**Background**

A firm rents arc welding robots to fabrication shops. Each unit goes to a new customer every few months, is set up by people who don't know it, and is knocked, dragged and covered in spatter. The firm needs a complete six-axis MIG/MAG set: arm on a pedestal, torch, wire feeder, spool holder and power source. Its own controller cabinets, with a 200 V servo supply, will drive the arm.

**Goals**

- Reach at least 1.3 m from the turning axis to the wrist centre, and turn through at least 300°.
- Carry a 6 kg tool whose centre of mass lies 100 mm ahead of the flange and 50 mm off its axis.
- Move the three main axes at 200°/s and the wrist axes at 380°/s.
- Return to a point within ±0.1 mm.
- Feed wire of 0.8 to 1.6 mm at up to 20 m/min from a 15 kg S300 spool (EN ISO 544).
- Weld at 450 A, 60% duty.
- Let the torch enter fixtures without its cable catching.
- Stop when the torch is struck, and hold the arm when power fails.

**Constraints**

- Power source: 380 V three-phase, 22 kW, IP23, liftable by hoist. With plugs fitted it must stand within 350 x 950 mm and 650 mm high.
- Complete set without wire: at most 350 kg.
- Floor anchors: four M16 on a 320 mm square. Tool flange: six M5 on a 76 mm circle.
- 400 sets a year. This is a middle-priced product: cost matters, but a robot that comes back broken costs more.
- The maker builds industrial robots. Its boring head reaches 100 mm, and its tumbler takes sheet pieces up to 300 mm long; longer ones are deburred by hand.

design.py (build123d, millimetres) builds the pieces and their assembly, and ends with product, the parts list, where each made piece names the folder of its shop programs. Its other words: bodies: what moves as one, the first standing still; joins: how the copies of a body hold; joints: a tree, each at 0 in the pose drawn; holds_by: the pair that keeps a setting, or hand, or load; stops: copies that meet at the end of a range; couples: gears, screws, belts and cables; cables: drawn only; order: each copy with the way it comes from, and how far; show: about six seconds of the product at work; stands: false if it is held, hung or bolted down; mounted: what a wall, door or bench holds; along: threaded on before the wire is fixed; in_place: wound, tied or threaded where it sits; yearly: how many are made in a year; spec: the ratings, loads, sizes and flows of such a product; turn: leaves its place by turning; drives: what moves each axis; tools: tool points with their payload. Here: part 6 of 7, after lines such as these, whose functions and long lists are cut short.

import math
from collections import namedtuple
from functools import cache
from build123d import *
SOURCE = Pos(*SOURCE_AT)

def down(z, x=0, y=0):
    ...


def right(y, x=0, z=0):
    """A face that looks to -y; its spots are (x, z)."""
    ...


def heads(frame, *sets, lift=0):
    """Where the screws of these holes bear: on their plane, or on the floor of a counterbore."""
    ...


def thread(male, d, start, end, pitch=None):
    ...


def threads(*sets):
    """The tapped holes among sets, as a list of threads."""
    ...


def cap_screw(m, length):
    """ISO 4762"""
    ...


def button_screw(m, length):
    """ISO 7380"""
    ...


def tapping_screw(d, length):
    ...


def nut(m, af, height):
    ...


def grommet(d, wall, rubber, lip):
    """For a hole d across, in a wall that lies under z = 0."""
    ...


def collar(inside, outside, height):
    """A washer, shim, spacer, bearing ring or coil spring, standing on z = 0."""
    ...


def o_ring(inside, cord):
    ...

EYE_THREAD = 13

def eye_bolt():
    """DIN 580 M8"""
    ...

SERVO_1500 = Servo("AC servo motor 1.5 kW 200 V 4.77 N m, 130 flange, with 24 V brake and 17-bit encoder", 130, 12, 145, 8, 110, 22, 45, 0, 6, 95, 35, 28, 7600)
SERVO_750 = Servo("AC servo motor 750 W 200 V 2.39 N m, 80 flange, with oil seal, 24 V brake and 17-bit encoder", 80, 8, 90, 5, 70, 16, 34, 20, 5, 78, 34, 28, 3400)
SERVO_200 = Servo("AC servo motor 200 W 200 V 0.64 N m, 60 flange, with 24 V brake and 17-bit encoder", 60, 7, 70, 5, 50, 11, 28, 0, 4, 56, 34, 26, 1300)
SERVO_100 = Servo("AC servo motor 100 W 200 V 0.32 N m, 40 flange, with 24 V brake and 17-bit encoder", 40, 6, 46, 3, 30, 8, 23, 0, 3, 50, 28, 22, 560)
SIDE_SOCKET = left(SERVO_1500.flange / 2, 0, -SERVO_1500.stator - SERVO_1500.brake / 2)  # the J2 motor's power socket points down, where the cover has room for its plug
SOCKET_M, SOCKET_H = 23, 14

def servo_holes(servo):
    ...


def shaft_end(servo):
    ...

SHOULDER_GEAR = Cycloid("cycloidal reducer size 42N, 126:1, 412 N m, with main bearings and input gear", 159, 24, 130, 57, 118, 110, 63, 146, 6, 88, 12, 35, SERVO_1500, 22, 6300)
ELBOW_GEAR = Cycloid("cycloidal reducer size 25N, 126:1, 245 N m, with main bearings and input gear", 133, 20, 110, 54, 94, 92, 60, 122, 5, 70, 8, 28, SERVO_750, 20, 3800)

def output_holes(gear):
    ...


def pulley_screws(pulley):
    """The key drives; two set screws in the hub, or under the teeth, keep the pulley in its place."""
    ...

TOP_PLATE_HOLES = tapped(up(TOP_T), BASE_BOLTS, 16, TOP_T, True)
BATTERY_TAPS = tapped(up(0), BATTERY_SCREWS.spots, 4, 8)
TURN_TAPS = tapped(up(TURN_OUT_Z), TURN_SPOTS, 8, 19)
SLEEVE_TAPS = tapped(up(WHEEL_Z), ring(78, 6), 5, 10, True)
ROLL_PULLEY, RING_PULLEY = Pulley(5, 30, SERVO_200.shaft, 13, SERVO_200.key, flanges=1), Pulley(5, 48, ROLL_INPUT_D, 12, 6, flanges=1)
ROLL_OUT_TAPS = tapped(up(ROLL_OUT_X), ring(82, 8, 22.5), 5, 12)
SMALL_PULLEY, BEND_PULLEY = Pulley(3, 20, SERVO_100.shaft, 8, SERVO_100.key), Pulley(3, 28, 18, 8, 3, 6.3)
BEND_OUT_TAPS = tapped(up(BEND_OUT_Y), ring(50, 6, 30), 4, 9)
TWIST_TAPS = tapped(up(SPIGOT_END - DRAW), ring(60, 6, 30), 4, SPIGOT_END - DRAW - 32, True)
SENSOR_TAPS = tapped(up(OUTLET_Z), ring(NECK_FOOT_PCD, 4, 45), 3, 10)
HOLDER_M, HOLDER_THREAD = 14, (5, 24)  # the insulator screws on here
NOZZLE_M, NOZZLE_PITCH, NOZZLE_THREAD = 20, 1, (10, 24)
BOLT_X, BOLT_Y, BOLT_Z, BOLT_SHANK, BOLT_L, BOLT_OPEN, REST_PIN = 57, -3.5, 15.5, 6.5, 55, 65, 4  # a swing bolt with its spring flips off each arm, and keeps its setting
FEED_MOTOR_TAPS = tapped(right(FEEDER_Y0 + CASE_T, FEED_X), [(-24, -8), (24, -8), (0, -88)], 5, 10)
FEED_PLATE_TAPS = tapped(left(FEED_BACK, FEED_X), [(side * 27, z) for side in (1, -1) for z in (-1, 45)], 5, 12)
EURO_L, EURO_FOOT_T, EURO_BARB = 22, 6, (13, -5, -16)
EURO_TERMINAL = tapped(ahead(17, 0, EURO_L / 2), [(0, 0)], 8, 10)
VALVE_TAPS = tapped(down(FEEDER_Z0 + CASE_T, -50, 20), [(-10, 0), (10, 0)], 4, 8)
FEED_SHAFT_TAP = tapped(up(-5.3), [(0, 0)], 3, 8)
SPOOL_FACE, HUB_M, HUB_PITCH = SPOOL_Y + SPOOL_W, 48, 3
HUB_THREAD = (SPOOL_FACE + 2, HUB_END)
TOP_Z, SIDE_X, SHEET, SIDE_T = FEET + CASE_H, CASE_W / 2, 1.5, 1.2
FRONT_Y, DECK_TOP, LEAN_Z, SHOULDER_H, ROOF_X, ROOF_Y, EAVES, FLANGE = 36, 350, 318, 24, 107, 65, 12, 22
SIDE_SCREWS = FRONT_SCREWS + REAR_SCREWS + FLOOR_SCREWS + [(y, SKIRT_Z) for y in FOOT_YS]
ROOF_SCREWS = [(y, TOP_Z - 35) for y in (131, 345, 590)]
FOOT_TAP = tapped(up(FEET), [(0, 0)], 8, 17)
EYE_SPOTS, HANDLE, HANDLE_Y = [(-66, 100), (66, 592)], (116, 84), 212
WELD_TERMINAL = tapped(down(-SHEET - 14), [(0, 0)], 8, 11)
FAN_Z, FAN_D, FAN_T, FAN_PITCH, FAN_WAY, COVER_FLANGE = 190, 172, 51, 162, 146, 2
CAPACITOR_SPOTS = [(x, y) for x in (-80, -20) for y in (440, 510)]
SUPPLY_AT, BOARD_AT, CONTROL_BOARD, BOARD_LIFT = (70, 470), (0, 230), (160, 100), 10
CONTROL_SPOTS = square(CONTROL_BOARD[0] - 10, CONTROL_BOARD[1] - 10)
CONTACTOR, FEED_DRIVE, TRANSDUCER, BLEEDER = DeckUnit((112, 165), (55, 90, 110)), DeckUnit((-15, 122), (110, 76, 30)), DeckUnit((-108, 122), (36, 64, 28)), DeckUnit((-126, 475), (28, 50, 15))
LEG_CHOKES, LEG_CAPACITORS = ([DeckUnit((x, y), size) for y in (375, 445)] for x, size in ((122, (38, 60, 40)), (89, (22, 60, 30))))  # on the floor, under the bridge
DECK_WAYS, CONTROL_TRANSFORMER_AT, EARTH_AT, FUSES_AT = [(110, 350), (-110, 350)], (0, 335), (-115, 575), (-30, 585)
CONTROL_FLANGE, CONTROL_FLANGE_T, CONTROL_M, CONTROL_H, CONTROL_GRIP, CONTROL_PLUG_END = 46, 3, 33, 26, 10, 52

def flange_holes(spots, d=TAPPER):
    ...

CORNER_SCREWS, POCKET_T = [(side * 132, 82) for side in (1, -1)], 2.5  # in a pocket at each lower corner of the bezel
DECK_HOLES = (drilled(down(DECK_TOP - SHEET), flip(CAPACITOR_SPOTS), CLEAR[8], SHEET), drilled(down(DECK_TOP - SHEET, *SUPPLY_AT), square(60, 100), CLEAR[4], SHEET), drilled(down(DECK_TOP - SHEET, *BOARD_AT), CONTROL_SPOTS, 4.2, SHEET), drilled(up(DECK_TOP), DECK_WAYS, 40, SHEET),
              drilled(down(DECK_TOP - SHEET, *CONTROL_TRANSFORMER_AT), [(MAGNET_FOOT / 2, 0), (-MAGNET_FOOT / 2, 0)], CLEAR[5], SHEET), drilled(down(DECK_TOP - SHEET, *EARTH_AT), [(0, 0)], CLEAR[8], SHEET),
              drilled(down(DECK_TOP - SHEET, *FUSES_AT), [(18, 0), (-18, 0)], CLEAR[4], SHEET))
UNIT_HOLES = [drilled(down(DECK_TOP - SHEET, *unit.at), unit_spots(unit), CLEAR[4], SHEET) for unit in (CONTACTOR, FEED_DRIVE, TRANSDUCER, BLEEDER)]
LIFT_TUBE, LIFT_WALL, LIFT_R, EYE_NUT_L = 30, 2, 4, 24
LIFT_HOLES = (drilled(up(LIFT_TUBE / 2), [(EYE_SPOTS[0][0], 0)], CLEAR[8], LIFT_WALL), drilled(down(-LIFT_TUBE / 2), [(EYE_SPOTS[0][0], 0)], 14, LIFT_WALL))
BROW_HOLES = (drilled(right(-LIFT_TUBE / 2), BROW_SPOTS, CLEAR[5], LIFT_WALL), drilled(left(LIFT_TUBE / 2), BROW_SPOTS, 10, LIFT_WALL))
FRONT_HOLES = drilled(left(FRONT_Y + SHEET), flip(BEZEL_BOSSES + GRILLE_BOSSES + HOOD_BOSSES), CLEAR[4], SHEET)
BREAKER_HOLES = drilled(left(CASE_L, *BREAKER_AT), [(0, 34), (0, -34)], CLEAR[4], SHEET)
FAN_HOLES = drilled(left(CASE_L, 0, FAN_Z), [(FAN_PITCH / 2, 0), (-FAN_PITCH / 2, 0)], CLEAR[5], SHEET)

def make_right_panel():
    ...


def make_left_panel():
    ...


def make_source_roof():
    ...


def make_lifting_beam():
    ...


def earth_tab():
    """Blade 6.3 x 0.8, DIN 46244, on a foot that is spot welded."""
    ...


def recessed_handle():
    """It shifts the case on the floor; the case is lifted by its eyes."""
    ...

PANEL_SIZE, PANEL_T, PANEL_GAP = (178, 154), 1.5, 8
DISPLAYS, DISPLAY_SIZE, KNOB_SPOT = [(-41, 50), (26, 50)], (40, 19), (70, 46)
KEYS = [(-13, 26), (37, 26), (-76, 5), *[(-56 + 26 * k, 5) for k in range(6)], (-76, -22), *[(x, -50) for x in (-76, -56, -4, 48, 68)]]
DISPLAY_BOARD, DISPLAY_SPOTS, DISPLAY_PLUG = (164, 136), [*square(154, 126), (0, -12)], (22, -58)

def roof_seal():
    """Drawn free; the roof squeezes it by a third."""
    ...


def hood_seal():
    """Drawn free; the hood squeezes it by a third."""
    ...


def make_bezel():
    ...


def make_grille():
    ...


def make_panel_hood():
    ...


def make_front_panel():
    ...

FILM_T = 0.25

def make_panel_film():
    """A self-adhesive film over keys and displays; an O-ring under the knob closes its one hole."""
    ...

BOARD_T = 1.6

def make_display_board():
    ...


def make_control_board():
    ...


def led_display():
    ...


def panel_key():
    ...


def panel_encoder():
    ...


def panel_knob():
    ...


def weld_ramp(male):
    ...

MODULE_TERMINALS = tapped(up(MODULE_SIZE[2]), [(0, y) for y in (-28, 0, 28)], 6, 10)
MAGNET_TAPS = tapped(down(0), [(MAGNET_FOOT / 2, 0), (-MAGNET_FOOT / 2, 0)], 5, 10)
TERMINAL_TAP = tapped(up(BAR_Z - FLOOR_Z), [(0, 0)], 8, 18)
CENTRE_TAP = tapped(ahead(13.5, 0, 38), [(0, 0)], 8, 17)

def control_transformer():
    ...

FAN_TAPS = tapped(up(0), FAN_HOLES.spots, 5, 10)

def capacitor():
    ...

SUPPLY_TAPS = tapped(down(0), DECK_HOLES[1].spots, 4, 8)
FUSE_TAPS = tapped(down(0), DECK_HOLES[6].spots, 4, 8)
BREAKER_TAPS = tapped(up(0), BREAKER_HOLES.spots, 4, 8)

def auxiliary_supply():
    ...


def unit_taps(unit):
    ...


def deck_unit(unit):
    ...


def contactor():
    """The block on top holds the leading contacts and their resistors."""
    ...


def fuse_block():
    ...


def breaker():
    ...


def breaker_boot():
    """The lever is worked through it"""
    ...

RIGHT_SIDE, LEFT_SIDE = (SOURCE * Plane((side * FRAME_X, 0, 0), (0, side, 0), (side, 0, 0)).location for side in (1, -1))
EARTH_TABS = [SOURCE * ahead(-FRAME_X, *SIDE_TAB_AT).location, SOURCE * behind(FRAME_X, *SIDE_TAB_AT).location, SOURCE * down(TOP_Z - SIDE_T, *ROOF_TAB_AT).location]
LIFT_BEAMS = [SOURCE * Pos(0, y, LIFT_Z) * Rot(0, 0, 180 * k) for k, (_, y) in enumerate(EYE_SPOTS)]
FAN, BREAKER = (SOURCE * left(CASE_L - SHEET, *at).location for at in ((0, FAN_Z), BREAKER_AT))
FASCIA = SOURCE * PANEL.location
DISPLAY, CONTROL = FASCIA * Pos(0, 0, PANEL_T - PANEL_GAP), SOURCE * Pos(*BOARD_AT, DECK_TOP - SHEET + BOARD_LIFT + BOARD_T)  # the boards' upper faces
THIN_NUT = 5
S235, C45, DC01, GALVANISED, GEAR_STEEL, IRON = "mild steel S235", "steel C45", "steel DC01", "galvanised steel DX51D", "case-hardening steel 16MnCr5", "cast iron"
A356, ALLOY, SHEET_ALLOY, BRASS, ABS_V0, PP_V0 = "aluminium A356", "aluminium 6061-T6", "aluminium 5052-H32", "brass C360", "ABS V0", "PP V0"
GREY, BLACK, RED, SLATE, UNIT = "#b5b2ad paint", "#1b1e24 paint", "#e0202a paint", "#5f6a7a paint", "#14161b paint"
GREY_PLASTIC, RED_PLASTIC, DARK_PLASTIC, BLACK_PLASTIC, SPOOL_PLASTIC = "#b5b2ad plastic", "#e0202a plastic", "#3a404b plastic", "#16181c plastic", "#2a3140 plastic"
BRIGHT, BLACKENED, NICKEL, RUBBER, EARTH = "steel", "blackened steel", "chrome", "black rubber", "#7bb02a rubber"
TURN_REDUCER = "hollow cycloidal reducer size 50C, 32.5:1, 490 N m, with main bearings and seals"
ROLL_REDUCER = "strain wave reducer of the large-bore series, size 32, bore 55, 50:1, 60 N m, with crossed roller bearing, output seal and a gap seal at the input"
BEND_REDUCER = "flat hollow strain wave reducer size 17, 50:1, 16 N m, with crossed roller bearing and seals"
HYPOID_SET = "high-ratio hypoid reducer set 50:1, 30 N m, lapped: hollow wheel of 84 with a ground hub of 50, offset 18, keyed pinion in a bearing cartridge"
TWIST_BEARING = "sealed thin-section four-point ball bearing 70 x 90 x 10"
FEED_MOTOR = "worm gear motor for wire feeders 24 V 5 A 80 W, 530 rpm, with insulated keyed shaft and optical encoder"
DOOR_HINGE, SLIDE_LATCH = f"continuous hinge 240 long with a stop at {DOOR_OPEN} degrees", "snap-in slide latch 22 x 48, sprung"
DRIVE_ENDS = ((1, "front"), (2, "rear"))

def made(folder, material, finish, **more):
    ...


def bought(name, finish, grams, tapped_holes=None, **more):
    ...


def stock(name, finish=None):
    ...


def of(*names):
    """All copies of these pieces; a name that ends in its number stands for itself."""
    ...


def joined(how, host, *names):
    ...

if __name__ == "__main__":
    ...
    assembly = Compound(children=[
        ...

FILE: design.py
        *[at * button_screw(5, 12) for at in heads(SOURCE, FAN_HOLES, lift=COVER_FLANGE)],  # Fan screw
        BREAKER * breaker(),  # Breaker-1
        BREAKER * Pos(0, 0, SHEET) * breaker_boot(),  # Breaker boot-1
        *[at * button_screw(4, 10) for at in heads(SOURCE, BREAKER_HOLES, lift=COVER_FLANGE)],  # Breaker screw
        SOURCE * Pos(*CONTACTOR.at, DECK_TOP) * contactor(),  # Contactor-1
        SOURCE * Pos(*FEED_DRIVE.at, DECK_TOP) * deck_unit(FEED_DRIVE),  # Feed drive-1
        SOURCE * Pos(*TRANSDUCER.at, DECK_TOP) * deck_unit(TRANSDUCER),  # Voltage transducer-1
        SOURCE * Pos(*BLEEDER.at, DECK_TOP) * deck_unit(BLEEDER),  # Bleed resistor-1
        *[at * button_screw(4, 8) for at in heads(SOURCE, *UNIT_HOLES)],  # Deck unit screw
        *[SOURCE * Pos(x, y, DECK_TOP) * capacitor() for x, y in CAPACITOR_SPOTS],  # Capacitor
        *[at * nut(8, 13, 6.8) for at in heads(SOURCE, DECK_HOLES[0])],  # Capacitor nut
        SOURCE * Pos(*SUPPLY_AT, DECK_TOP) * auxiliary_supply(),  # Auxiliary supply-1
        *[at * button_screw(4, 8) for at in heads(SOURCE, DECK_HOLES[1])],  # Supply screw
        SOURCE * Pos(*CONTROL_TRANSFORMER_AT, DECK_TOP) * control_transformer(),  # Control transformer-1
        *[at * button_screw(5, 10) for at in heads(SOURCE, DECK_HOLES[4])],  # Transformer screw
        SOURCE * Pos(*FUSES_AT, DECK_TOP) * fuse_block(),  # Fuse block-1
        *[at * button_screw(4, 8) for at in heads(SOURCE, DECK_HOLES[6])],  # Fuse block screw
        heads(SOURCE, DECK_HOLES[5])[0] * cap_screw(8, 16),  # Earth stud-1
        SOURCE * Pos(*EARTH_AT, DECK_TOP) * nut(8, 13, 6.8),  # Earth nut-1
        *[at * grommet(DECK_HOLES[3].d, SHEET, 2, 3) for at in heads(SOURCE, DECK_HOLES[3])],  # Deck grommet
        *[SOURCE * Pos(*BOARD_AT, DECK_TOP - SHEET) * Pos(x, y) * collar(3, 4.2, BOARD_LIFT) for x, y in CONTROL_SPOTS],  # Control standoff
        CONTROL * Pos(0, 0, -BOARD_T) * make_control_board(),  # Control board-1
        *[CONTROL * Pos(x, y) * button_screw(3, 6) for x, y in CONTROL_SPOTS],  # Control board screw
        SOURCE * make_bezel(),  # Bezel-1
        SOURCE * make_grille(),  # Grille-1
        SOURCE * make_panel_hood(),  # Panel hood-1
        *[at * tapping_screw(4.2, 13) for at in heads(SOURCE, FRONT_HOLES)],  # Front screw
        *[SOURCE * right(FRONT_Y - POCKET_T, *at).location * tapping_screw(4.2, 9.5) for at in CORNER_SCREWS],  # Corner screw
        FASCIA * make_front_panel(),  # Front panel-1
        FASCIA * Pos(0, 0, PANEL_T) * make_panel_film(),  # Panel film-1
        FASCIA * Pos(*KNOB_SPOT, PANEL_T + FILM_T + 0.9) * o_ring(6, 2),  # Knob O-ring-1
        *[DISPLAY * Pos(x, y) * collar(3, 4.2, PANEL_GAP) for x, y in DISPLAY_SPOTS],  # Display standoff
        DISPLAY * Pos(0, 0, -BOARD_T) * make_display_board(),  # Display board-1
        *[DISPLAY * down(-BOARD_T, x, y).location * button_screw(3, 6) for x, y in DISPLAY_SPOTS],  # Display board screw
        *[DISPLAY * Pos(x, y) * led_display() for x, y in DISPLAYS],  # LED display
        *[DISPLAY * Pos(x, y) * panel_key() for x, y in KEYS],  # Panel key
        DISPLAY * Pos(*KNOB_SPOT) * panel_encoder(),  # Panel encoder-1
        DISPLAY * Pos(*KNOB_SPOT) * panel_knob(),  # Panel knob-1
        RIGHT_SIDE * make_right_panel(),  # Right panel-1
        LEFT_SIDE * make_left_panel(),  # Left panel-1
        *[at * tapping_screw(4.2, 9.5) for at in heads(SOURCE, flange_holes(SIDE_SCREWS)[0], lift=SIDE_T)],  # Right panel screw
        *[at * tapping_screw(4.2, 9.5) for at in heads(SOURCE, flange_holes(SIDE_SCREWS)[1], lift=SIDE_T)],  # Left panel screw
        SOURCE * make_source_roof(),  # Source roof-1
        SOURCE * Pos(0, HANDLE_Y, TOP_Z) * recessed_handle(),  # Recessed handle-1
        SOURCE * Pos(*EYE_SPOTS[0], TOP_Z) * Rot(0, 0, 90) * eye_bolt(),  # Eye bolt-4
        SOURCE * Pos(*EYE_SPOTS[1], TOP_Z) * Rot(0, 0, 90) * eye_bolt(),  # Eye bolt-5
        *[at * make_lifting_beam() for at in LIFT_BEAMS],  # Lifting beam
        *[at * earth_tab() for at in EARTH_TABS],  # Earth tab
        *[heads(at, LIFT_HOLES[0])[0] * nut(8, 13, EYE_NUT_L) for at in LIFT_BEAMS],  # Eye nut
        *[heads(at, LIFT_HOLES[0])[0] * down(-LIFT_WALL).location * cap_screw(8, 12) for at in LIFT_BEAMS],  # Eye nut screw
        *[at * down(-LIFT_WALL).location * tapping_screw(4.2, 13) for at in heads(LIFT_BEAMS[0], BROW_HOLES[0])],  # Brow screw
        SOURCE * roof_seal(),  # Roof seal-1
        SOURCE * hood_seal(),  # Hood seal-1
        *[at * tapping_screw(4.2, 9.5) for at in heads(SOURCE, flange_holes(ROOF_SCREWS)[0], lift=2 * SIDE_T)],  # Right roof screw
        *[at * tapping_screw(4.2, 9.5) for at in heads(SOURCE, flange_holes(ROOF_SCREWS)[1], lift=2 * SIDE_T)],  # Left roof screw
    ])

product = {
    "name": "Six-axis arc welding robot with wire feeder and power source",
    "yearly": 400,
    "pieces": {
        # pedestal
        "Floor plate": made("floor_plate", S235, BLACK),
        "Column": made("column", S235, BLACK),
        "Top plate": made("top_plate", S235, BLACK, threads=threads(TOP_PLATE_HOLES)),
        "Foot gusset": made("foot_gusset", S235, BLACK),
        "Head gusset": made("head_gusset", S235, BLACK),
        "Floor anchor": bought("heavy-duty floor anchor M16 with washer", BLACKENED, 110),
        "Base pin": stock("ISO2338 10x24"),
        # base and J1
        "Base": made("base", IRON, BLACK),
        "Base screw": stock("ISO4762 M16x55", BLACKENED),
        "Eye bolt": bought("eye bolt DIN 580 M8", "zinc steel", 60, [thread(True, 8, (0, 0, 0), (0, 0, -EYE_THREAD))]),
        "Cable tube": made("cable_tube", C45, BLACKENED),
        "Tube screw": stock("ISO4762 M4x12"),
        "Tube O-ring": stock("ORING 54x2"),
        "Port plug": bought("taper screw plug DIN 906 M8, with sealant", "zinc steel", 2, [thread(True, 8, (0, 0, 0), (0, 0, -8))]),
        "Connector plate": made("connector_plate", S235, BLACK),
        "Connector plate screw": stock("ISO7380 M5x10"),
        "Motor socket": bought("keyed heavy-duty socket, size 16 B, modular, 400 V: 3 poles of 40 A, 8 of 16 A, 29 of 10 A and earth", "#8a8d92 paint", 310),
        "Motor socket screw": stock("ISO7380 M4x8"),
        "Encoder socket": bought("keyed round socket, 26 poles, shielded, 50 V 2 A, M25", NICKEL, 80, [thread(True, 25, (0, 0, 0), (0, 0, -10), 1.5)]),
        "Base gland": bought("cable gland M25 x 1.5 with an insert for one or two cables", BLACK_PLASTIC, 20, [thread(True, 25, (0, 0, 0), (0, 0, -10), 1.5)]),
        "Connector nut": bought("lock nut M25 x 1.5", NICKEL, 9, [thread(False, 25, (0, 0, 0), (0, 0, THIN_NUT), 1.5)]),
        "Encoder battery": bought("encoder backup battery 3.6 V, two primary cells with diode and fuse, in a holder", BLACK_PLASTIC, 70, threads(BATTERY_TAPS)),
        "Battery screw": stock("ISO7380 M4x8"),
        "Base front screw": stock("ISO7380 M5x8"),
        "Base earth screw": stock("ISO7380 M5x12"),
        "Base earth nut": stock("ISO4032 M5"),
        "Turn reducer case": bought(TURN_REDUCER, UNIT, 6200),
        "Turn reducer output": bought(TURN_REDUCER, UNIT, 7400, threads(TURN_TAPS)),
        "Turn reducer input": bought(TURN_REDUCER, BRIGHT, 900, threads(SLEEVE_TAPS)),
        "Turn O-ring": stock("ORING 179x2"),
        "Stop block": made("stop_block", "alloy steel 42CrMo4", BLACKENED),
        "Stop block pin": bought("hardened dowel pin ISO 8734 12 x 28", BRIGHT, 25),
        "Stop block screw": stock("ISO4762 M10x35"),
        "Turn stop": made("turn_stop", "structural steel S355", BLACKENED),
        "Turret pin": stock("ISO2338 8x20"),
        "Neck screw": stock("ISO4762 M8x65", BLACKENED),
        "Centre gear": made("centre_gear", GEAR_STEEL, BRIGHT),
        "Centre gear screw": stock("ISO4762 M5x20"),
        # turret and J2
        "Turret": made("turret", IRON, GREY),
        "Turn seal": bought("shaft seal DIN 3760 A 55 x 72 x 8", RUBBER, 15, material="rubber NBR"),
        "Turret screw": stock("ISO4762 M8x50"),
        "Stator 750 W": bought(SERVO_750.name, UNIT, round(0.58 * SERVO_750.grams)),
        "Rotor 750 W": bought(SERVO_750.name, BRIGHT, round(0.22 * SERVO_750.grams), threads(shaft_end(SERVO_750))),
        "Brake 750 W": bought(SERVO_750.name, UNIT, round(0.16 * SERVO_750.grams)),
        "Encoder 750 W": bought(SERVO_750.name, BLACK_PLASTIC, round(0.04 * SERVO_750.grams)),
        "Turn pinion": made("turn_pinion", GEAR_STEEL, BRIGHT),
        "Pinion washer": bought("wide washer 5.3 x 20 x 1.5", "zinc steel", 3),
        "Pinion screw": stock("ISO7380 M5x16"),
        "Turn motor screw": stock("ISO4762 M5x16"),
        "Shoulder seal": bought("shaft seal DIN 3760 A 35 x 52 x 7", RUBBER, 15, material="rubber NBR"),
        "Shoulder reducer case": bought(SHOULDER_GEAR.name, UNIT, round(0.47 * SHOULDER_GEAR.grams)),
        "Shoulder reducer output": bought(SHOULDER_GEAR.name, UNIT, round(0.5 * SHOULDER_GEAR.grams), threads(output_holes(SHOULDER_GEAR))),
        "Shoulder input gear": bought(SHOULDER_GEAR.name, BRIGHT, round(0.03 * SHOULDER_GEAR.grams)),
        "Shoulder O-ring": stock("ORING 115x2"),
        "Shoulder case screw": stock("ISO4762 M6x35"),
        "Stator 1500 W": bought(SERVO_1500.name, UNIT, round(0.58 * SERVO_1500.grams)),
        "Rotor 1500 W": bought(SERVO_1500.name, BRIGHT, round(0.22 * SERVO_1500.grams), threads(shaft_end(SERVO_1500))),
        "Brake 1500 W": bought(SERVO_1500.name, UNIT, round(0.16 * SERVO_1500.grams), [thread(True, SOCKET_M, *(SIDE_SOCKET.offset(z).origin for z in (SOCKET_H, 2)), 1)]),
        "Encoder 1500 W": bought(SERVO_1500.name, BLACK_PLASTIC, round(0.04 * SERVO_1500.grams)),
        "Shoulder plug": bought("keyed angled motor plug M23, 4 poles of 30 A and 4 of 7 A, 630 V", NICKEL, 130, [thread(False, SOCKET_M, (0, 0, 4), (0, 0, SOCKET_H), 1)]),
        "Shoulder motor screw": stock("ISO4762 M8x25"),
        "Input gear screw": stock("ISO4762 M5x30"),
        "Turret cover": made("turret_cover", ABS_V0, GREY_PLASTIC),
        "Turret cover screw": stock("ISO7380 M4x12", BLACKENED),
        "Pillar stud": stock("ROD M6x20"),
        "Hood pillar": made("hood_pillar", ALLOY, "aluminium"),
        "Harness clip": bought("rubber-lined pipe clip DIN 3016 34 x 15", "zinc steel", 25),
        "Clip screw": stock("ISO7380 M6x12"),
        "Turret hood": made("turret_hood", ABS_V0, GREY_PLASTIC),
        "Hood washer": bought("wide washer ISO 7093 M6", "zinc steel", 3),
        "Hood screw": stock("ISO7380 M6x16"),
        # lower arm
        "Lower arm": made("lower_arm", A356, GREY),
        "Shoulder pin": stock("ISO2338 8x20"),
        "Elbow pin": stock("ISO2338 8x20"),
        "Hub washer": bought("hardened washer ISO 7089 M8, 300 HV", BLACKENED, 1.8),
        "Shoulder hub screw": stock("ISO4762 M8x35", BLACKENED),
        "Elbow hub screw": stock("ISO4762 M8x35", BLACKENED),
        "Hub O-ring": stock("ORING 26x2"),
        "Sealing washer": bought("copper sealing washer DIN 7603 8 x 14 x 1", "copper", 0.9),
        "Grease plug": stock("ISO7380 M8x12"),
        "Harness clamp": made("harness_clamp", DC01, BLACK),
        "Clamp lining": bought("self-adhesive EPDM strip 22 x 2.8", RUBBER, 7, material="rubber EPDM"),
        "Clamp screw": stock("ISO7380 M5x10"),
        # elbow, J3 and J4
        "Elbow housing": made("elbow_housing", A356, GREY),
        "Elbow seal": bought("shaft seal DIN 3760 A 28 x 42 x 7", RUBBER, 15, material="rubber NBR"),
        "Elbow reducer case": bought(ELBOW_GEAR.name, UNIT, round(0.47 * ELBOW_GEAR.grams)),
        "Elbow reducer output": bought(ELBOW_GEAR.name, UNIT, round(0.5 * ELBOW_GEAR.grams), threads(output_holes(ELBOW_GEAR))),
        "Elbow input gear": bought(ELBOW_GEAR.name, BRIGHT, round(0.03 * ELBOW_GEAR.grams)),
        "Elbow O-ring": stock("ORING 91x2"),
        "Elbow case screw": stock("ISO4762 M5x30"),
        "Elbow motor screw": stock("ISO4762 M5x16"),
        "Elbow cap": made("elbow_cap", ABS_V0, GREY_PLASTIC),
        "Elbow cap screw": stock("ISO7380 M4x10", BLACKENED),
        "Harness bush": bought("push-in cable bush for a hole of 38, ribbed", RUBBER, 5, material="rubber"),
        "Harness angle": made("harness_angle", S235, "zinc steel"),
        "Lead clip": bought("rubber-lined pipe clip DIN 3016 18 x 15", "zinc steel", 14),
        "Conduit clip": bought("rubber-lined pipe clip DIN 3016 11 x 15", "zinc steel", 10),
        "Harness angle screw": stock("ISO7380 M6x16"),
        "Clip nut": stock("ISO4032 M6"),
        "Cable guard": made("cable_guard", SHEET_ALLOY, GREY),
        "Guard screw": stock("ISO7380 M4x8", BLACKENED),
        "Zero plate": made("zero_plate", SHEET_ALLOY, GREY),
        "Zero plate screw": stock("ISO7380 M4x8"),
        "Plug washer": bought("wide washer ISO 7093 M8", "zinc steel", 6),
        "Head plug": stock("ISO7380 M8x10"),
        "Roll reducer case": bought(ROLL_REDUCER, UNIT, 1900),
        "Roll reducer output": bought(ROLL_REDUCER, UNIT, 900, threads(ROLL_OUT_TAPS)),
        "Roll reducer input": bought(ROLL_REDUCER, BRIGHT, 500),
        "Roll case screw": stock("ISO4762 M5x40"),
        "Ring pulley": made("ring_pulley", ALLOY, "aluminium"),
        "Ring set screw": stock("ISO4026 M4x8"),
        "Roll belt": bought("toothed belt HTD 485-5M-9", RUBBER, 18, material="rubber CR"),
        "Back plate": made("back_plate", ALLOY, GREY),
        "Back plate screw": stock("ISO4762 M5x16", BLACKENED),
        "Stator 200 W": bought(SERVO_200.name, UNIT, round(0.58 * SERVO_200.grams)),
        "Rotor 200 W": bought(SERVO_200.name, BRIGHT, round(0.22 * SERVO_200.grams)),
        "Brake 200 W": bought(SERVO_200.name, UNIT, round(0.16 * SERVO_200.grams)),
        "Encoder 200 W": bought(SERVO_200.name, BLACK_PLASTIC, round(0.04 * SERVO_200.grams)),
        "Roll motor washer": stock("ISO7089 M4"),
        "Roll motor screw": stock("ISO4762 M4x12"),
        "Motor lead grommet": bought("open grommet for a hole of 20 in a wall of 6", RUBBER, 2, material="rubber"),
        "Roll pulley": bought("toothed pulley HTD 5M, 30 teeth, one flange, bore 11 with keyway", "aluminium", 55, threads(*pulley_screws(ROLL_PULLEY))),
        "Roll set screw": stock("ISO4026 M4x8"),
        # forearm and J5
        "Roll shaft": made("roll_shaft", "aluminium 7075-T6", "black anodised aluminium"),
        "Roll shaft screw": stock("ISO4762 M5x16"),
        "Root pin": stock("ISO2338 5x16"),
        "Forearm": made("forearm", A356, GREY),
        "Root screw": stock("ISO4762 M6x20", BLACKENED),
        "Hole plug": bought("blanking plug for a hole of 11", BLACK_PLASTIC, 1, material="LDPE"),
        "Forearm hatch": made("forearm_hatch", SHEET_ALLOY, GREY),
        "Hatch screw": stock("ISO7380 M4x8", BLACKENED),
        "Forearm screw": stock("ISO7380 M4x6", BLACKENED),
        "Roll mark": made("roll_mark", SHEET_ALLOY, GREY),
        "Roll mark screw": stock("ISO7380 M4x8"),
        "Motor plate": made("motor_plate", S235, "zinc steel"),
        "Stator 100 W": bought(SERVO_100.name, UNIT, round(0.58 * SERVO_100.grams), threads(servo_holes(SERVO_100))),
        "Rotor 100 W": bought(SERVO_100.name, BRIGHT, round(0.22 * SERVO_100.grams)),
        "Short rotor 100 W": bought(SERVO_100.name, BRIGHT, round(0.22 * SERVO_100.grams)),
        "Brake 100 W": bought(SERVO_100.name, UNIT, round(0.16 * SERVO_100.grams)),
        "Encoder 100 W": bought(SERVO_100.name, BLACK_PLASTIC, round(0.04 * SERVO_100.grams)),
        "Bend motor screw": stock("ISO7380 M3x8"),
        "Twist motor screw": stock("ISO7380 M3x8"),
        "Motor plate screw": stock("ISO7380 M4x10"),
        "Small pulley": bought("toothed pulley HTD 3M, 20 teeth, two flanges, bore 8 with keyway", "aluminium", 6, threads(*pulley_screws(SMALL_PULLEY))),
        "Bend motor set screw": stock("ISO4026 M3x4"),
        "Twist motor set screw": stock("ISO4026 M3x4"),
        "Twist pulley": bought("toothed pulley HTD 3M, 20 teeth, two flanges, bore 8 with keyway, no set screws", "aluminium", 6),
        "Bend pulley": bought("toothed pulley HTD 3M, 28 teeth, two flanges and a hub, bore 18 with keyway", "aluminium", 11, threads(*pulley_screws(BEND_PULLEY))),
        "Bend set screw": stock("ISO4026 M3x4"),
        "Bend belt": bought("toothed belt HTD 633-3M-6", RUBBER, 9, material="rubber CR"),
        "Twist belt": bought("toothed belt HTD 768-3M-6", RUBBER, 11, material="rubber CR"),
        "Belt cover": made("belt_cover", ABS_V0, GREY_PLASTIC),
        "Belt cover screw": stock("ISO7380 M4x10", BLACKENED),
        "Bend reducer case": bought(BEND_REDUCER, BRIGHT, 180),
        "Bend reducer output": bought(BEND_REDUCER, BRIGHT, 260, threads(BEND_OUT_TAPS)),
        "Bend reducer input": bought(BEND_REDUCER, BRIGHT, 70),
        "Bend case screw": stock("ISO4762 M3x14"),
        # wrist and J6
        "Wrist housing": made("wrist_housing", A356, GREY),
        "Wrist pin": stock("ISO2338 4x10"),
        "Wrist screw": stock("ISO4762 M4x30"),
        "Twist shaft": made("twist_shaft", GEAR_STEEL, BRIGHT),
        "Shaft key": bought("parallel key DIN 6885 A 2 x 2 x 5", BRIGHT, 0.15),
        "Twist pinion": made("twist_pinion", GEAR_STEEL, BRIGHT),
        "Shaft spacer": bought("steel spacer 8.1 x 10.5 x 4", BRIGHT, 1),
        "Shaft bearing inner ring": stock("BEARING 688"),
        "Shaft bearing outer ring": stock("BEARING 688"),
        "Retainer washer": bought("wide washer ISO 7093 M3", "zinc steel", 0.3),
        "Retainer screw": stock("ISO7380 M3x6"),
        "Shaft needle bearing": bought("drawn-cup needle bearing HK 1010, 10 x 14 x 10, greased", BRIGHT, 4),
        "Shaft washer": bought("wide washer 3.2 x 11 x 0.8", "zinc steel", 0.5),
        "Shaft screw": stock("ISO7380 M3x6"),
        "Pinion cartridge": bought(HYPOID_SET, BRIGHT, 30),
        "Hypoid pinion": bought(HYPOID_SET, BRIGHT, 25),
        "Hypoid wheel": bought(HYPOID_SET, BRIGHT, 220, threads(TWIST_TAPS)),
        "Cartridge screw": stock("ISO7380 M3x8"),
        "Sealing disc": bought("rubber-cased sealing disc 35", RUBBER, 8, material="rubber NBR"),
        "Wheel shim": bought("shim ring 70 x 75, chosen from 0.3 to 0.7 in steps of 0.02", BRIGHT, 2),
        "Cable liner": made("cable_liner", "acetal (POM)", BLACK_PLASTIC),
        "Twist seal": bought("shaft seal, narrow series G 50 x 58 x 4", RUBBER, 4.5, material="rubber NBR"),
        "Twist bearing outer ring": bought(TWIST_BEARING, BRIGHT, 80),
        "Twist bearing inner ring": bought(TWIST_BEARING, BRIGHT, 60),
        "Bearing cap": made("bearing_cap", C45, BLACKENED),
        "Bearing cap screw": stock("ISO4762 M3x12"),
        "Tool flange": made("tool_flange", C45, BLACKENED),
        "Flange screw": stock("ISO4762 M4x25"),
        "Flange pin": stock("ISO2338 4x10"),
        "Wrist lid": made("wrist_lid", SHEET_ALLOY, GREY),
        "Wrist lid screw": stock("ISO7380 M3x8", BLACKENED),
        # torch
        "Torch mount": made("torch_mount", "phenolic laminate", BLACK_PLASTIC),
        "Mount screw": stock("ISO4762 M5x16"),
        "Shock sensor": bought("torch collision sensor in an insulating housing, with an endless swivel for current, gas and wire, opening contact 24 V 1 A", UNIT, 620, threads(SENSOR_TAPS)),
        "Sensor screw": stock("ISO4762 M4x40", BLACKENED),
        "Gas O-ring": stock("ORING 12x1.5"),
        "Neck pin": stock("ISO2338 3x12"),
        "Neck foot": made("neck_foot", BRASS, "brass"),
        "Neck foot screw": stock("ISO4762 M3x16"),
        "Torch neck": made("torch_neck", "copper", "copper"),
        "Neck sleeve": bought("silicone heat-shrink sleeve 24, shrunk to 16 x 1, 250 C", "#1b1e24 rubber", 12, material="silicone"),
        "Neck cap": made("neck_cap", "phenolic laminate", BLACK_PLASTIC),
        "Neck cap screw": bought("insulating socket screw M6 x 12 of glass-filled polyamide", BLACK_PLASTIC, 1, [thread(True, 6, (0, 0, 0), (0, 0, -12))], material="PA6-GF30"),
        "Tip holder": made("tip_holder", BRASS, "brass", threads=[thread(True, HOLDER_M, *((0, 0, z) for z in HOLDER_THREAD), NOZZLE_PITCH)]),
        "Insulator": bought("screw-on nozzle insulator of glass-mica, 450 C, with brass threads M14 x 1 and M20 x 1", "#e6e0d4 plastic", 18,
                            [thread(False, HOLDER_M, (0, 0, 7), (0, 0, HOLDER_THREAD[1]), NOZZLE_PITCH), thread(True, NOZZLE_M, *((0, 0, z) for z in NOZZLE_THREAD), NOZZLE_PITCH)]),
        "Contact tip": bought("contact tip M6 x 30 for 1.2 wire", "copper", 10, [thread(True, 6, (0, 0, 0), (0, 0, -8))], material="copper"),
        "Gas nozzle": made("gas_nozzle", BRASS, NICKEL, threads=[thread(False, NOZZLE_M, *((0, 0, z + 2) for z in NOZZLE_THREAD), NOZZLE_PITCH)]),
        # wire feeder
        "Feeder case": made("feeder_case", DC01, BLACK),
        "Feeder screw": stock("ISO4762 M5x16"),
        "Feeder bracket": made("feeder_bracket", S235, BLACK),
        "Bracket screw": stock("ISO4762 M5x10"),
        "Feeder grommet": bought("open grommet for a hole of 20 in a wall of 8", RUBBER, 2, material="rubber"),
        "Feeder gland": bought("cable gland M20 x 1.5", BLACK_PLASTIC, 12, [thread(True, 20, (0, 0, 0), (0, 0, -10), 1.5)]),
        "Feeder gland nut": bought("lock nut M20 x 1.5", NICKEL, 9, [thread(False, 20, (0, 0, 0), (0, 0, THIN_NUT), 1.5)]),
        "Lead gland": bought("cable gland M25 x 1.5 with strain relief", BLACK_PLASTIC, 20, [thread(True, 25, (0, 0, 0), (0, 0, -10), 1.5)]),
        "Lead gland nut": bought("lock nut M25 x 1.5", NICKEL, 9, [thread(False, 25, (0, 0, 0), (0, 0, THIN_NUT), 1.5)]),
        "Case leaf": bought(DOOR_HINGE, "stainless steel", 75),
        "Door leaf": bought(DOOR_HINGE, "stainless steel", 70),
        "Case nut": stock("CLINCH M3"),
        "Door nut": stock("CLINCH M3"),
        "Case leaf screw": stock("ISO7380 M3x5"),
        "Door leaf screw": stock("ISO7380 M3x5"),
        "Feeder door": made("feeder_door", SHEET_ALLOY, RED),
        "Latch body": bought(SLIDE_LATCH, BLACK_PLASTIC, 9, material="PA6"),
        "Latch bolt": bought(SLIDE_LATCH, BLACK_PLASTIC, 4, material="PA6"),
        "Feed motor": bought(FEED_MOTOR, UNIT, 1350, threads(FEED_MOTOR_TAPS, FEED_PLATE_TAPS)),
        "Feed shaft": bought(FEED_MOTOR, BRIGHT, 110, threads(FEED_SHAFT_TAP)),
        "Feed motor screw": stock("ISO7380 M5x10", BLACKENED),
        "Feed plate": made("feed_plate", "phenolic laminate", "#6b4a2b plastic"),
        "Feed plate screw": stock("ISO4762 M5x16"),
        "Feed pinion": made("feed_pinion", GEAR_STEEL, BRIGHT),
        "Feed pinion washer": bought("wide washer 3.2 x 11 x 0.8", "zinc steel", 0.5),
        "Feed pinion screw": stock("ISO7380 M3x6"),
        "Axle washer": bought("hardened washer 8.1 x 20 x 1", BRIGHT, 2),
        "Feed gear": made("feed_gear", GEAR_STEEL, BRIGHT),
        "Roll needle bearing": bought("drawn-cup needle bearing HK 1015, 10 x 14 x 15, greased", BRIGHT, 6),
        "Drive pin": bought("grooved pin ISO 8740 3 x 5, knurled where it is pressed in", BRIGHT, 0.2),
        "Feed roll": bought("hardened wire feed roll 30 x 22 x 10 with keyway, V grooves for 1.0 and 1.2", BRIGHT, 24),
        "Roll washer": bought("hardened washer 10.1 x 26 x 2", BRIGHT, 7),
        "Roll axle": bought("shoulder screw 10 x 20, M8 x 11, hardened to 58 HRC and ground", BRIGHT, 24, [thread(True, 8, (0, 0, 0), (0, 0, -11))]),
        "Centre guide": bought("centre guide for four-roll wire drives, bore 2, with a knurled shank of 5", "brass", 6),
        "Stop pin": bought("grooved pin ISO 8741 4 x 20, knurled where it is pressed in", BRIGHT, 2),
        "Front pressure arm": made("front_pressure_arm", ALLOY, "aluminium"),
        "Rear pressure arm": made("rear_pressure_arm", ALLOY, "aluminium"),
        "Pivot washer": bought("spring washer 8.2 x 14 x 0.3, 1.25 high", BLACKENED, 0.3, material="spring steel", flexible=True),
        "Arm pivot": bought("shoulder screw 8 x 8, M6 x 9", BLACKENED, 10, [thread(True, 6, (0, 0, 0), (0, 0, -9))]),
        "Bearing shim": bought("shim ring DIN 988 10 x 16 x 1", BRIGHT, 1),
        "Pressure roll inner ring": stock("BEARING 6200"),
        "Pressure roll outer ring": stock("BEARING 6200"),
        "Pressure axle": bought("shoulder screw 10 x 10, M6 x 6", BLACKENED, 20, [thread(True, 6, (0, 0, 0), (0, 0, -6))]),
        "Bolt spacer": bought("steel spacer 6.1 x 10 x 5", "zinc steel", 2),
        "Swing bolt": bought("swing bolt M5 x 55 with a shank of 6.5 and an eye of 6", "zinc steel", 14, [thread(True, 5, (0, 0, BOLT_L), (0, 0, 20))]),
        "Bolt pivot": bought("shoulder screw 6 x 12, M5 x 9", BLACKENED, 6, [thread(True, 5, (0, 0, 0), (0, 0, -9))]),
        "Thrust washer": bought("wide washer 5.3 x 15 x 1", "zinc steel", 1),
        "Pressure spring": made("pressure_spring", "spring steel", BRIGHT),
        "Pressure knob": made("pressure_knob", ALLOY, "black anodised aluminium"),
        "Inlet guide": made("inlet_guide", BRASS, "brass"),
        "Euro socket": bought("Euro central torch socket 500 A with foot, M8 terminal and gas barb", "brass", 300, [thread(True, 33, (0, 0, 42), (0, 0, EURO_L), 2), *threads(EURO_TERMINAL)]),
        "Euro socket screw": stock("ISO4762 M5x16"),
        "Cable lug": bought("tubular crimp lug 95 mm2, hole 8.4", "tin", 45, material="copper"),
        "Euro plug": bought("Euro central torch plug 500 A", BLACK_PLASTIC, 140, [thread(False, 33, (0, 0, 30), (0, 0, 42), 2)]),
        "Gas valve": bought("gas solenoid valve 24 V 6 W", UNIT, 160, threads(VALVE_TAPS)),
        "Valve screw": stock("ISO7380 M4x8", BLACKENED),

        # spool case
        "Spool beam": made("spool_beam", S235, SLATE),
        "Beam screw": stock("ISO4762 M8x30", BLACKENED),
        "Spool tray": made("spool_tray", S235, SLATE),
        "Tray washer": stock("ISO7089 M8"),
        "Tray screw": stock("ISO4762 M8x20", BLACKENED),
        "Spool stand": made("spool_stand", S235, SLATE),
        "Stand screw": stock("ISO4762 M6x20"),
        "Stand nut": stock("ISO7040 M6"),
        "Spool shell": made("spool_shell", PP_V0, SPOOL_PLASTIC),
        "Shell screw": stock("ISO7380 M5x16", BLACKENED),
        "Shell washer": stock("ISO7089 M5"),
        "Shell nut": stock("ISO7040 M5"),
        "Outlet angle": made("outlet_angle", S235, SLATE),
        "Outlet screw": stock("ISO7380 M5x16", BLACKENED),
        "Outlet washer": stock("ISO7089 M5"),
        "Outlet nut": stock("ISO7040 M5"),
        "Conduit gland": bought("cable gland M20 x 1.5", BLACK_PLASTIC, 12, [thread(True, 20, (0, 0, 0), (0, 0, -10), 1.5)]),
        "Conduit nut": bought("lock nut M20 x 1.5", NICKEL, 9, [thread(False, 20, (0, 0, 0), (0, 0, THIN_NUT), 1.5)]),
        "Spool spindle": made("spool_spindle", C45, BLACKENED),
        "Spindle screw": stock("ISO4762 M12x25", BLACKENED),
        "Spool hub": made("spool_hub", "acetal (POM)", BLACK_PLASTIC, threads=[thread(True, HUB_M, *((0, 0, z) for z in HUB_THREAD), HUB_PITCH)]),
        "Hub pin": bought("grooved pin ISO 8741 8 x 24, knurled where it is pressed in", BRIGHT, 9),
        "Drag washer": bought("shim ring DIN 988 20 x 28 x 2", BRIGHT, 5),
        "Drag spring": made("drag_spring", "spring steel", BRIGHT),
        "Drag cap": bought("wide washer 8.4 x 30 x 1.5", "zinc steel", 8),
        "Drag stud": stock("ROD M8x40 with thread lock"),  # on its end in the spindle: the spool turns the way that unscrews it
        "Drag nut": stock("ISO7040 M8"),
        "Wire spool": bought("spool S300 with 15 kg of 1.2 mm steel welding wire", "copper", 15700, prop=True),
        "Spool nut": bought("hand nut for spool hubs, M48 x 3, flange 80", BLACK_PLASTIC, 40, [thread(False, HUB_M, (0, 0, SPOOL_FACE + 4), (0, 0, SPOOL_FACE + 20), HUB_PITCH)], material="PA6-GF30"),
        "Spool lid": made("spool_lid", PP_V0, SPOOL_PLASTIC),
        "Toggle latch": bought("toggle latch with wire loop, 75 long", "stainless steel", 25),
        "Lid insert": stock("INSERT M3x4"),
        "Toggle latch screw": stock("ISO7380 M3x5"),
        # power source
        "Source floor": made("source_floor", GALVANISED, "zinc steel"),
        "Source deck": made("source_deck", GALVANISED, "zinc steel"),
        "Front wall": made("front_wall", DC01, BLACK),
        "Rear wall": made("rear_wall", DC01, BLACK),
        "Case foot": bought("machine foot 66 x 54 x 72 with an M8 insert and a pilot hole in each end", DARK_PLASTIC, 190, threads(FOOT_TAP), material="PA6-GF30"),
        "Foot screw": stock("ISO4762 M8x16"),
        "Heat sink": made("heat_sink", "aluminium 6063-T6", "aluminium"),
        "Rectifier": bought("three-phase bridge rectifier module 1600 V 100 A", "#d9d9d4 plastic", 330),
        "IGBT module": bought("IGBT half-bridge module 1200 V 150 A with thermistor", "#d9d9d4 plastic", 330),
        "Diode module": bought("fast diode module 400 V 2 x 200 A, common cathode", "#d9d9d4 plastic", 330, threads(MODULE_TERMINALS)),
        "Diode bar": made("diode_bar", "copper", "tin"),
        "Diode bar screw": stock("ISO4762 M6x14"),
        "Tail screw": stock("ISO4017 M8x20"),
        "Tail nut": stock("ISO4032 M8"),
        "Thermal cut-out": bought("bimetal thermal cut-out 85 C, opening contact 24 V 2 A, on an M4 stud", BLACK_PLASTIC, 6, [thread(True, 4, (0, 0, 0), (0, 0, -6))]),
        "Commutating choke": bought("potted ferrite choke 56 uH, 25 A peak, 64 kHz", BLACK_PLASTIC, 260, threads(unit_taps(LEG_CHOKES[0]))),
        "Blocking capacitor": bought("polypropylene film capacitor 4.7 uF 700 V, 15 A at 64 kHz", "#d9d9d4 plastic", 50, threads(unit_taps(LEG_CAPACITORS[0]))),
        "Floor unit screw": stock("ISO7380 M4x8"),
        "Gate driver": bought("opto-isolated gate driver, two channels, 12 V logic, 18 V supply, with a 4.7 nF snubber across each switch; trips on overcurrent and overheating", "green plastic", 16),
        "Right module screw": stock("ISO4762 M6x14"),
        "Left module screw": stock("ISO4762 M6x14"),
        "Transformer": bought("ferrite welding transformer 64 kHz 24 kVA, 540 V to 2 x 73 V on copper tails, with 5 uH of leakage for zero-voltage switching", "#b8862d plastic", 6500, threads(MAGNET_TAPS)),
        "Choke": bought("output choke 20 uH 500 A", "#b8862d plastic", 3200, threads(MAGNET_TAPS, TERMINAL_TAP)),
        "Current sensor": bought("Hall current sensor 600 A on a terminal post", BLACK_PLASTIC, 700, threads(MAGNET_TAPS, TERMINAL_TAP, CENTRE_TAP)),
        "Current transformer": bought("current transformer 200:1, 100 A, 64 kHz, centre-tapped", BLACK_PLASTIC, 90, threads(MAGNET_TAPS)),
        "Floor screw": stock("ISO7380 M5x10"),
        "Weld socket": bought("insulated welding socket 70 to 95 mm2, 500 A, keyed", BLACK_PLASTIC, 160, [thread(True, 25, (0, 0, 0), (0, 0, -SHEET - 14), 1.5), *threads(WELD_TERMINAL), weld_ramp(False)]),
        "Weld plug": bought("insulated bayonet welding plug 70 to 95 mm2, 500 A, 13 mm pin", BLACK_PLASTIC, 230, [weld_ramp(True)]),
        "Control socket": bought("keyed round socket with square flange, 50 V, 2 poles of 20 A and 8 of 5 A", NICKEL, 80, [thread(True, CONTROL_M, (0, 0, CONTROL_H), (0, 0, CONTROL_H - 14), 1.5)]),
        "Control socket screw": stock("TAPPING 4.2x9.5"),
        "Dust cap": bought("dust cap M33 x 1.5 on a chain, for a round socket", BLACK_PLASTIC, 10, [thread(False, CONTROL_M, (0, 0, CONTROL_H - CONTROL_GRIP), (0, 0, CONTROL_H), 1.5)]),
        "Feeder plug": bought("keyed round plug with threaded ring, 50 V, 2 poles of 20 A and 8 of 5 A", NICKEL, 60, [thread(False, CONTROL_M, (0, 0, CONTROL_H - CONTROL_GRIP), (0, 0, CONTROL_H), 1.5)]),
        "Mains gland": bought("cable gland M25 x 1.5 with strain relief", BLACK_PLASTIC, 20, [thread(True, 25, (0, 0, 0), (0, 0, -10), 1.5)]),
        "Front nut": bought("lock nut M25 x 1.5", NICKEL, 9, [thread(False, 25, (0, 0, 0), (0, 0, THIN_NUT), 1.5)]),
        "Rear nut": bought("lock nut M25 x 1.5", NICKEL, 9, [thread(False, 25, (0, 0, 0), (0, 0, THIN_NUT), 1.5)]),
        "Busbar": made("busbar", "copper", "tin"),
        "Socket terminal screw": stock("ISO4017 M8x12"),
        "Post terminal screw": stock("ISO4762 M8x20"),
        "Fan": bought("fan 172 x 51, 24 V 30 W", BLACK_PLASTIC, 800, threads(FAN_TAPS)),
        "Weather louvre": bought("weather louvre for a 172 fan, IP23", BLACK_PLASTIC, 130, material="ABS V0"),
        "Fan screw": stock("ISO7380 M5x12", BLACKENED),
        "Breaker": bought("circuit breaker, 3 poles, 400 V 63 A", "#d9d9d4 plastic", 420, threads(BREAKER_TAPS)),
        "Breaker boot": bought("splash boot of clear silicone on a rigid frame, for a breaker of three poles, IP54", "clear", 25),
        "Breaker screw": stock("ISO7380 M4x10", BLACKENED),
        "Contactor": bought("capacitor-switching contactor with leading 3 ohm resistors, 3 poles 400 V 50 A and one of 24 V 20 A, coil 24 V 10 W", "#d9d9d4 plastic", 950, threads(unit_taps(CONTACTOR))),
        "Feed drive": bought("four-quadrant DC speed controller 24 V 5 A, limited to 15 A for 2 s, fused, with enable input", "aluminium", 260, threads(unit_taps(FEED_DRIVE))),
        "Voltage transducer": bought("isolating voltage transducer, 0 to 100 V in, 0 to 5 V out, 4 kV", BLACK_PLASTIC, 70, threads(unit_taps(TRANSDUCER))),
        "Bleed resistor": bought("aluminium-housed resistor 22 kohm 25 W, 1 kV", "aluminium", 30, threads(unit_taps(BLEEDER))),
        "Deck unit screw": stock("ISO7380 M4x8"),
        "Capacitor": bought("film capacitor 50 uF 800 V with an M8 stud", "aluminium", 260, [thread(True, 8, (0, 0, 0), (0, 0, -12))]),
        "Capacitor nut": stock("ISO4032 M8"),
        "Auxiliary supply": bought("enclosed fan-cooled power supply 230 V to 24 V 450 W", "aluminium", 720, threads(SUPPLY_TAPS)),
        "Supply screw": stock("ISO7380 M4x8"),
        "Control transformer": bought("control transformer 400 VA, 400 V to 230 V and 18 V, with thermal fuse", "#7d7f83 paint", 6200, threads(MAGNET_TAPS)),
        "Transformer screw": stock("ISO7380 M5x10"),
        "Fuse block": bought("covered fuse block, two poles, with fuses 6.3 x 32, 500 V 2 A slow", BLACK_PLASTIC, 40, threads(FUSE_TAPS)),
        "Fuse block screw": stock("ISO7380 M4x8"),
        "Earth stud": stock("ISO4762 M8x16", "zinc steel"),
        "Earth nut": stock("ISO4032 M8"),
        "Deck grommet": bought("open grommet for a hole of 40", RUBBER, 3, material="rubber"),
        "Control standoff": stock("STANDOFF M3x10"),
        "Control board": made("control_board", "FR4", "green plastic"),
        "Control board screw": stock("ISO7380 M3x6"),
        "Bezel": made("bezel", ABS_V0, RED_PLASTIC),
        "Grille": made("grille", ABS_V0, DARK_PLASTIC),
        "Panel hood": made("panel_hood", ABS_V0, DARK_PLASTIC),
        "Front screw": stock("TAPPING 4.2x13"),
        "Corner screw": stock("TAPPING 4.2x9.5", BLACKENED),
        "Front panel": made("front_panel", SHEET_ALLOY, "#b9bec6 paint"),
        "Panel film": made("panel_film", "PET", "clear"),
        "Knob O-ring": bought("O-ring 6 x 2", RUBBER, 0.1, material="rubber NBR"),
        "Display standoff": stock("STANDOFF M3x8"),
        "Display board": made("display_board", "FR4", "green plastic"),
        "Display board screw": stock("ISO7380 M3x6"),
        "LED display": bought("LED display, three digits of 14 mm, red", "#4a3340 plastic", 6),
        "Panel key": bought("tactile switch 6 x 6 with a round cap", "#3fa58c plastic", 1),
        "Panel encoder": bought("rotary encoder 12 mm, 24 steps", BRIGHT, 5),
        "Panel knob": bought("push-on knob 28 for a shaft of 6", "#d8284c plastic", 8, material="ABS"),
        "Right panel": made("right_panel", DC01, SLATE),
        "Left panel": made("left_panel", DC01, SLATE),
        "Right panel screw": stock("TAPPING 4.2x9.5", BLACKENED),
        "Left panel screw": stock("TAPPING 4.2x9.5", BLACKENED),
        "Source roof": made("source_roof", DC01, RED),
        "Recessed handle": bought("snap-in recessed handle 116 x 84, a closed tray with a gasket under its rim", DARK_PLASTIC, 55, material="ABS"),
        "Lifting beam": made("lifting_beam", S235, SLATE),
        "Earth tab": bought("weld-on earth tab 6.3 x 0.8", "zinc steel", 0.9, material="steel DC01"),
        "Eye nut": bought("coupling nut DIN 6334 M8 x 24", "zinc steel", 19, [thread(False, 8, (0, 0, 0), (0, 0, EYE_NUT_L))]),
        "Eye nut screw": stock("ISO4762 M8x12"),
        "Brow screw": stock("TAPPING 4.2x13"),
        "Roof seal": bought("self-adhesive closed-cell EPDM foam strip 12 x 2", RUBBER, 1, material="foam"),
        "Hood seal": bought("self-adhesive closed-cell EPDM foam strip 9 x 2", RUBBER, 0.5, material="foam"),
        "Right roof screw": stock("TAPPING 4.2x9.5", BLACKENED),
        "Left roof screw": stock("TAPPING 4.2x9.5", BLACKENED),
    },
    "bodies": {
        "frame": of("Floor plate"),
        "turret": of("Turret pin", "Port plug-2", "Port plug-3", "Shoulder plug", "Harness clip-1", "Clip screw-1", "Turn stop",
            "Turn reducer output", "Turret", "Turn seal", "Turret screw", "Stator 750 W-1", "Brake 750 W-1", "Encoder 750 W-1", "Turn motor screw", "Shoulder seal", "Shoulder reducer case",
            "Shoulder O-ring", "Shoulder case screw", "Stator 1500 W", "Brake 1500 W", "Encoder 1500 W", "Shoulder motor screw", "Turret cover", "Turret cover screw", "Pillar stud",
            "Hood pillar", "Turret hood", "Hood washer", "Hood screw", "Eye bolt-2", "Spool beam", "Beam screw", "Spool tray", "Tray washer", "Tray screw", "Spool stand", "Stand screw",
            "Stand nut", "Spool shell", "Shell screw", "Shell washer", "Shell nut", "Conduit gland", "Conduit nut", "Spool spindle", "Spindle screw", "Drag washer", "Drag spring", "Drag cap",
            "Drag stud", "Drag nut", "Outlet angle", "Outlet screw", "Outlet washer", "Outlet nut", "Spool lid", "Toggle latch", "Lid insert", "Toggle latch screw"),
        "turn input": of("Turn reducer input", "Centre gear", "Centre gear screw"),
        "turn rotor": of("Rotor 750 W-1", "Turn pinion", "Pinion washer", "Pinion screw"),
        "lower arm": of("Shoulder reducer output", "Lower arm", "Shoulder hub screw", "Elbow hub screw", "Hub O-ring", "Sealing washer", "Grease plug", "Harness clamp", "Clamp screw",
            "Elbow reducer output", "Shoulder pin", "Elbow pin", "Hub washer", "Clamp lining", "Conduit clip", "Clip screw-3", "Clip screw-4"),
        "shoulder rotor": of("Shoulder input gear", "Rotor 1500 W", "Input gear screw-1"),
        "elbow": of("Elbow housing", "Port plug-4", "Elbow seal", "Elbow reducer case", "Elbow O-ring", "Elbow case screw", "Stator 750 W-2", "Brake 750 W-2", "Encoder 750 W-2", "Elbow motor screw", "Elbow cap",
            "Elbow cap screw", "Harness bush", "Cable guard", "Guard screw", "Zero plate", "Zero plate screw", "Plug washer", "Head plug", "Eye bolt-3", "Roll reducer case",
            "Roll case screw", "Roll belt", "Back plate", "Back plate screw", "Stator 200 W", "Brake 200 W", "Encoder 200 W", "Roll motor washer", "Roll motor screw", "Motor lead grommet",
            "Feeder case", "Feeder screw", "Feeder bracket", "Bracket screw", "Feeder grommet", "Feeder gland", "Feeder gland nut", "Case leaf", "Case nut", "Case leaf screw", "Feed motor",
            "Feed motor screw", "Feed plate", "Feed plate screw", "Axle washer", "Roll washer", "Roll axle", "Centre guide", "Stop pin", "Pivot washer", "Arm pivot",
            "Bolt spacer", "Bolt pivot", "Inlet guide", "Euro socket", "Euro plug", "Gas valve", "Valve screw", "Euro socket screw", "Cable lug-1", "Socket terminal screw-4", "Lead gland",
                    "Lead gland nut", "Harness angle", "Harness angle screw", "Lead clip", "Harness clip-2", "Clip screw-2", "Clip nut"),
        "elbow rotor": of("Elbow input gear", "Rotor 750 W-2", "Input gear screw-2"),
        "forearm": of("Roll reducer output", "Roll shaft", "Roll shaft screw", "Forearm", "Root screw", "Hole plug", "Forearm hatch", "Hatch screw", "Forearm screw", "Roll mark", "Roll mark screw", "Motor plate",
            "Stator 100 W", "Brake 100 W", "Encoder 100 W", "Bend motor screw", "Twist motor screw", "Motor plate screw", "Bend belt", "Twist belt", "Belt cover", "Belt cover screw",
            "Bend reducer case", "Bend case screw", "Root pin"),
        "roll input": of("Roll reducer input", "Ring pulley", "Ring set screw"),
        "roll rotor": of("Rotor 200 W", "Roll pulley", "Roll set screw"),
        "bend rotor": of("Short rotor 100 W", "Small pulley-1", "Bend motor set screw"),
        "twist rotor": of("Rotor 100 W", "Small pulley-2", "Twist motor set screw"),
        "twist input": of("Twist shaft", "Twist pulley", "Shaft key", "Twist pinion-1", "Shaft spacer", "Shaft bearing inner ring", "Shaft washer", "Shaft screw"),
        "bend input": of("Bend pulley", "Bend set screw", "Bend reducer input", "Shaft needle bearing"),
        "wrist": of("Bend reducer output", "Wrist housing", "Wrist pin", "Wrist screw", "Shaft bearing outer ring", "Retainer washer", "Retainer screw", "Pinion cartridge", "Cartridge screw", "Sealing disc", "Twist seal",
            "Twist bearing outer ring", "Bearing cap", "Bearing cap screw", "Wrist lid", "Wrist lid screw"),
        "twist pinion": of("Hypoid pinion", "Twist pinion-2"),
        "flange": of("Hypoid wheel", "Wheel shim", "Cable liner", "Twist bearing inner ring", "Tool flange", "Flange screw", "Flange pin", "Torch mount", "Mount screw", "Shock sensor", "Sensor screw", "Gas O-ring",
            "Neck pin", "Neck foot", "Neck foot screw", "Torch neck", "Neck sleeve", "Neck cap", "Neck cap screw", "Tip holder", "Insulator", "Contact tip", "Gas nozzle"),
        "door": of("Door leaf", "Door nut", "Door leaf screw", "Feeder door", "Latch body"),
        "latch": of("Latch bolt"),
        "feed shaft": of("Feed shaft", "Feed pinion", "Feed pinion washer", "Feed pinion screw"),
        **{f"{end} feed roll": of(f"Feed gear-{n}", f"Roll needle bearing-{n}", f"Drive pin-{n}", f"Feed roll-{n}") for n, end in DRIVE_ENDS},
        **{f"{end} arm": of(f"{end.title()} pressure arm", f"Bearing shim-{n}", f"Pressure roll inner ring-{n}", f"Pressure axle-{n}") for n, end in DRIVE_ENDS},
        **{f"{end} bolt": of(f"Swing bolt-{n}", f"Thrust washer-{n}", f"Pressure spring-{n}", f"Pressure knob-{n}") for n, end in DRIVE_ENDS},
        "front pressure roll": of("Pressure roll outer ring-1"),
        "rear pressure roll": of("Pressure roll outer ring-2"),
        "spool": of("Spool hub", "Hub pin", "Wire spool", "Spool nut"),
    },
    "joins": [
        # MAG fillet welds on the pedestal and the lifting beams; spot welds on the feeder's case, the chassis of the power source and the earth tabs
        *joined("weld", "Column", "Floor plate", "Top plate", "Foot gusset", "Head gusset"),
        *joined("weld", "Floor plate", "Foot gusset"), *joined("weld", "Top plate", "Head gusset"),
        *joined("weld", "Front wall", "Source floor", "Source deck", "Lifting beam-1"), *joined("weld", "Rear wall", "Source floor", "Source deck", "Lifting beam-2"),
        *joined("weld", "Feeder case", "Feeder bracket"), *joined("weld", "Left panel", "Earth tab-1"), *joined("weld", "Right panel", "Earth tab-2"), *joined("weld", "Source roof", "Earth tab-3"),
        *joined("press", "Turret", "Turn seal", "Shoulder seal"), *joined("press", "Elbow housing", "Elbow seal", "Harness bush"), *joined("press", "Forearm", "Hole plug"),
        *joined("press", "Top plate", "Base pin"), *joined("press", "Base", "Stop block pin"), *joined("press", "Turn reducer output", "Turret pin"),
        *joined("glue", "Turret", "Turn stop"),  # the socket takes the load; retaining compound keeps the pin in it
        *joined("press", "Shoulder reducer output", "Shoulder pin"), *joined("press", "Elbow reducer output", "Elbow pin"), *joined("press", "Roll shaft", "Root pin"),
        *joined("glue", "Harness clamp-1", "Clamp lining-1"), *joined("glue", "Harness clamp-2", "Clamp lining-2"),
        *joined("press", "Bend reducer input", "Shaft needle bearing"), *joined("press", "Wrist housing", "Wrist pin", "Shaft bearing outer ring", "Sealing disc", "Twist seal"),
        *joined("glue", "Hypoid pinion", "Twist pinion-2"),  # the key drives; retaining compound keeps the gear on its shoulder
        *joined("press", "Hypoid wheel", "Cable liner"), *joined("press", "Tool flange", "Flange pin"),
        *joined("press", "Feed plate", "Inlet guide", "Centre guide", "Stop pin"), *joined("press", "Spool hub", "Hub pin"),
        *[join for n, _ in DRIVE_ENDS for join in joined("press", f"Feed gear-{n}", f"Roll needle bearing-{n}", f"Drive pin-{n}")],
        *joined("solder", "Torch neck", "Neck foot", "Tip holder"),  # brazed with silver and a flame
        *joined("press", "Shock sensor", "Neck pin"), *joined("press", "Torch neck", "Neck sleeve"),
        *joined("press", "Feeder case", "Case nut"), *joined("press", "Feeder door", "Door nut"),
        *joined("press", "Spool lid", "Lid insert"),  # set with heat
        *joined("snap", "Feeder door", "Latch body"), *joined("snap", "Source roof", "Recessed handle"),
        *joined("press", "Source deck", "Control standoff"), *joined("press", "Front panel", "Display standoff"),
        *joined("glue", "Panel hood", "Front panel"),
        *joined("solder", "IGBT module-1", "Gate driver-1"), *joined("solder", "IGBT module-2", "Gate driver-2"),
        *joined("solder", "Display board", "LED display", "Panel key", "Panel encoder"),
        *joined("glue", "Front panel", "Panel film"), *joined("glue", "Bezel", "Roof seal", "Hood seal"),
        *joined("press", "Panel encoder", "Panel knob"),  # the shaft's flat and the knob's spring are left off
    ],
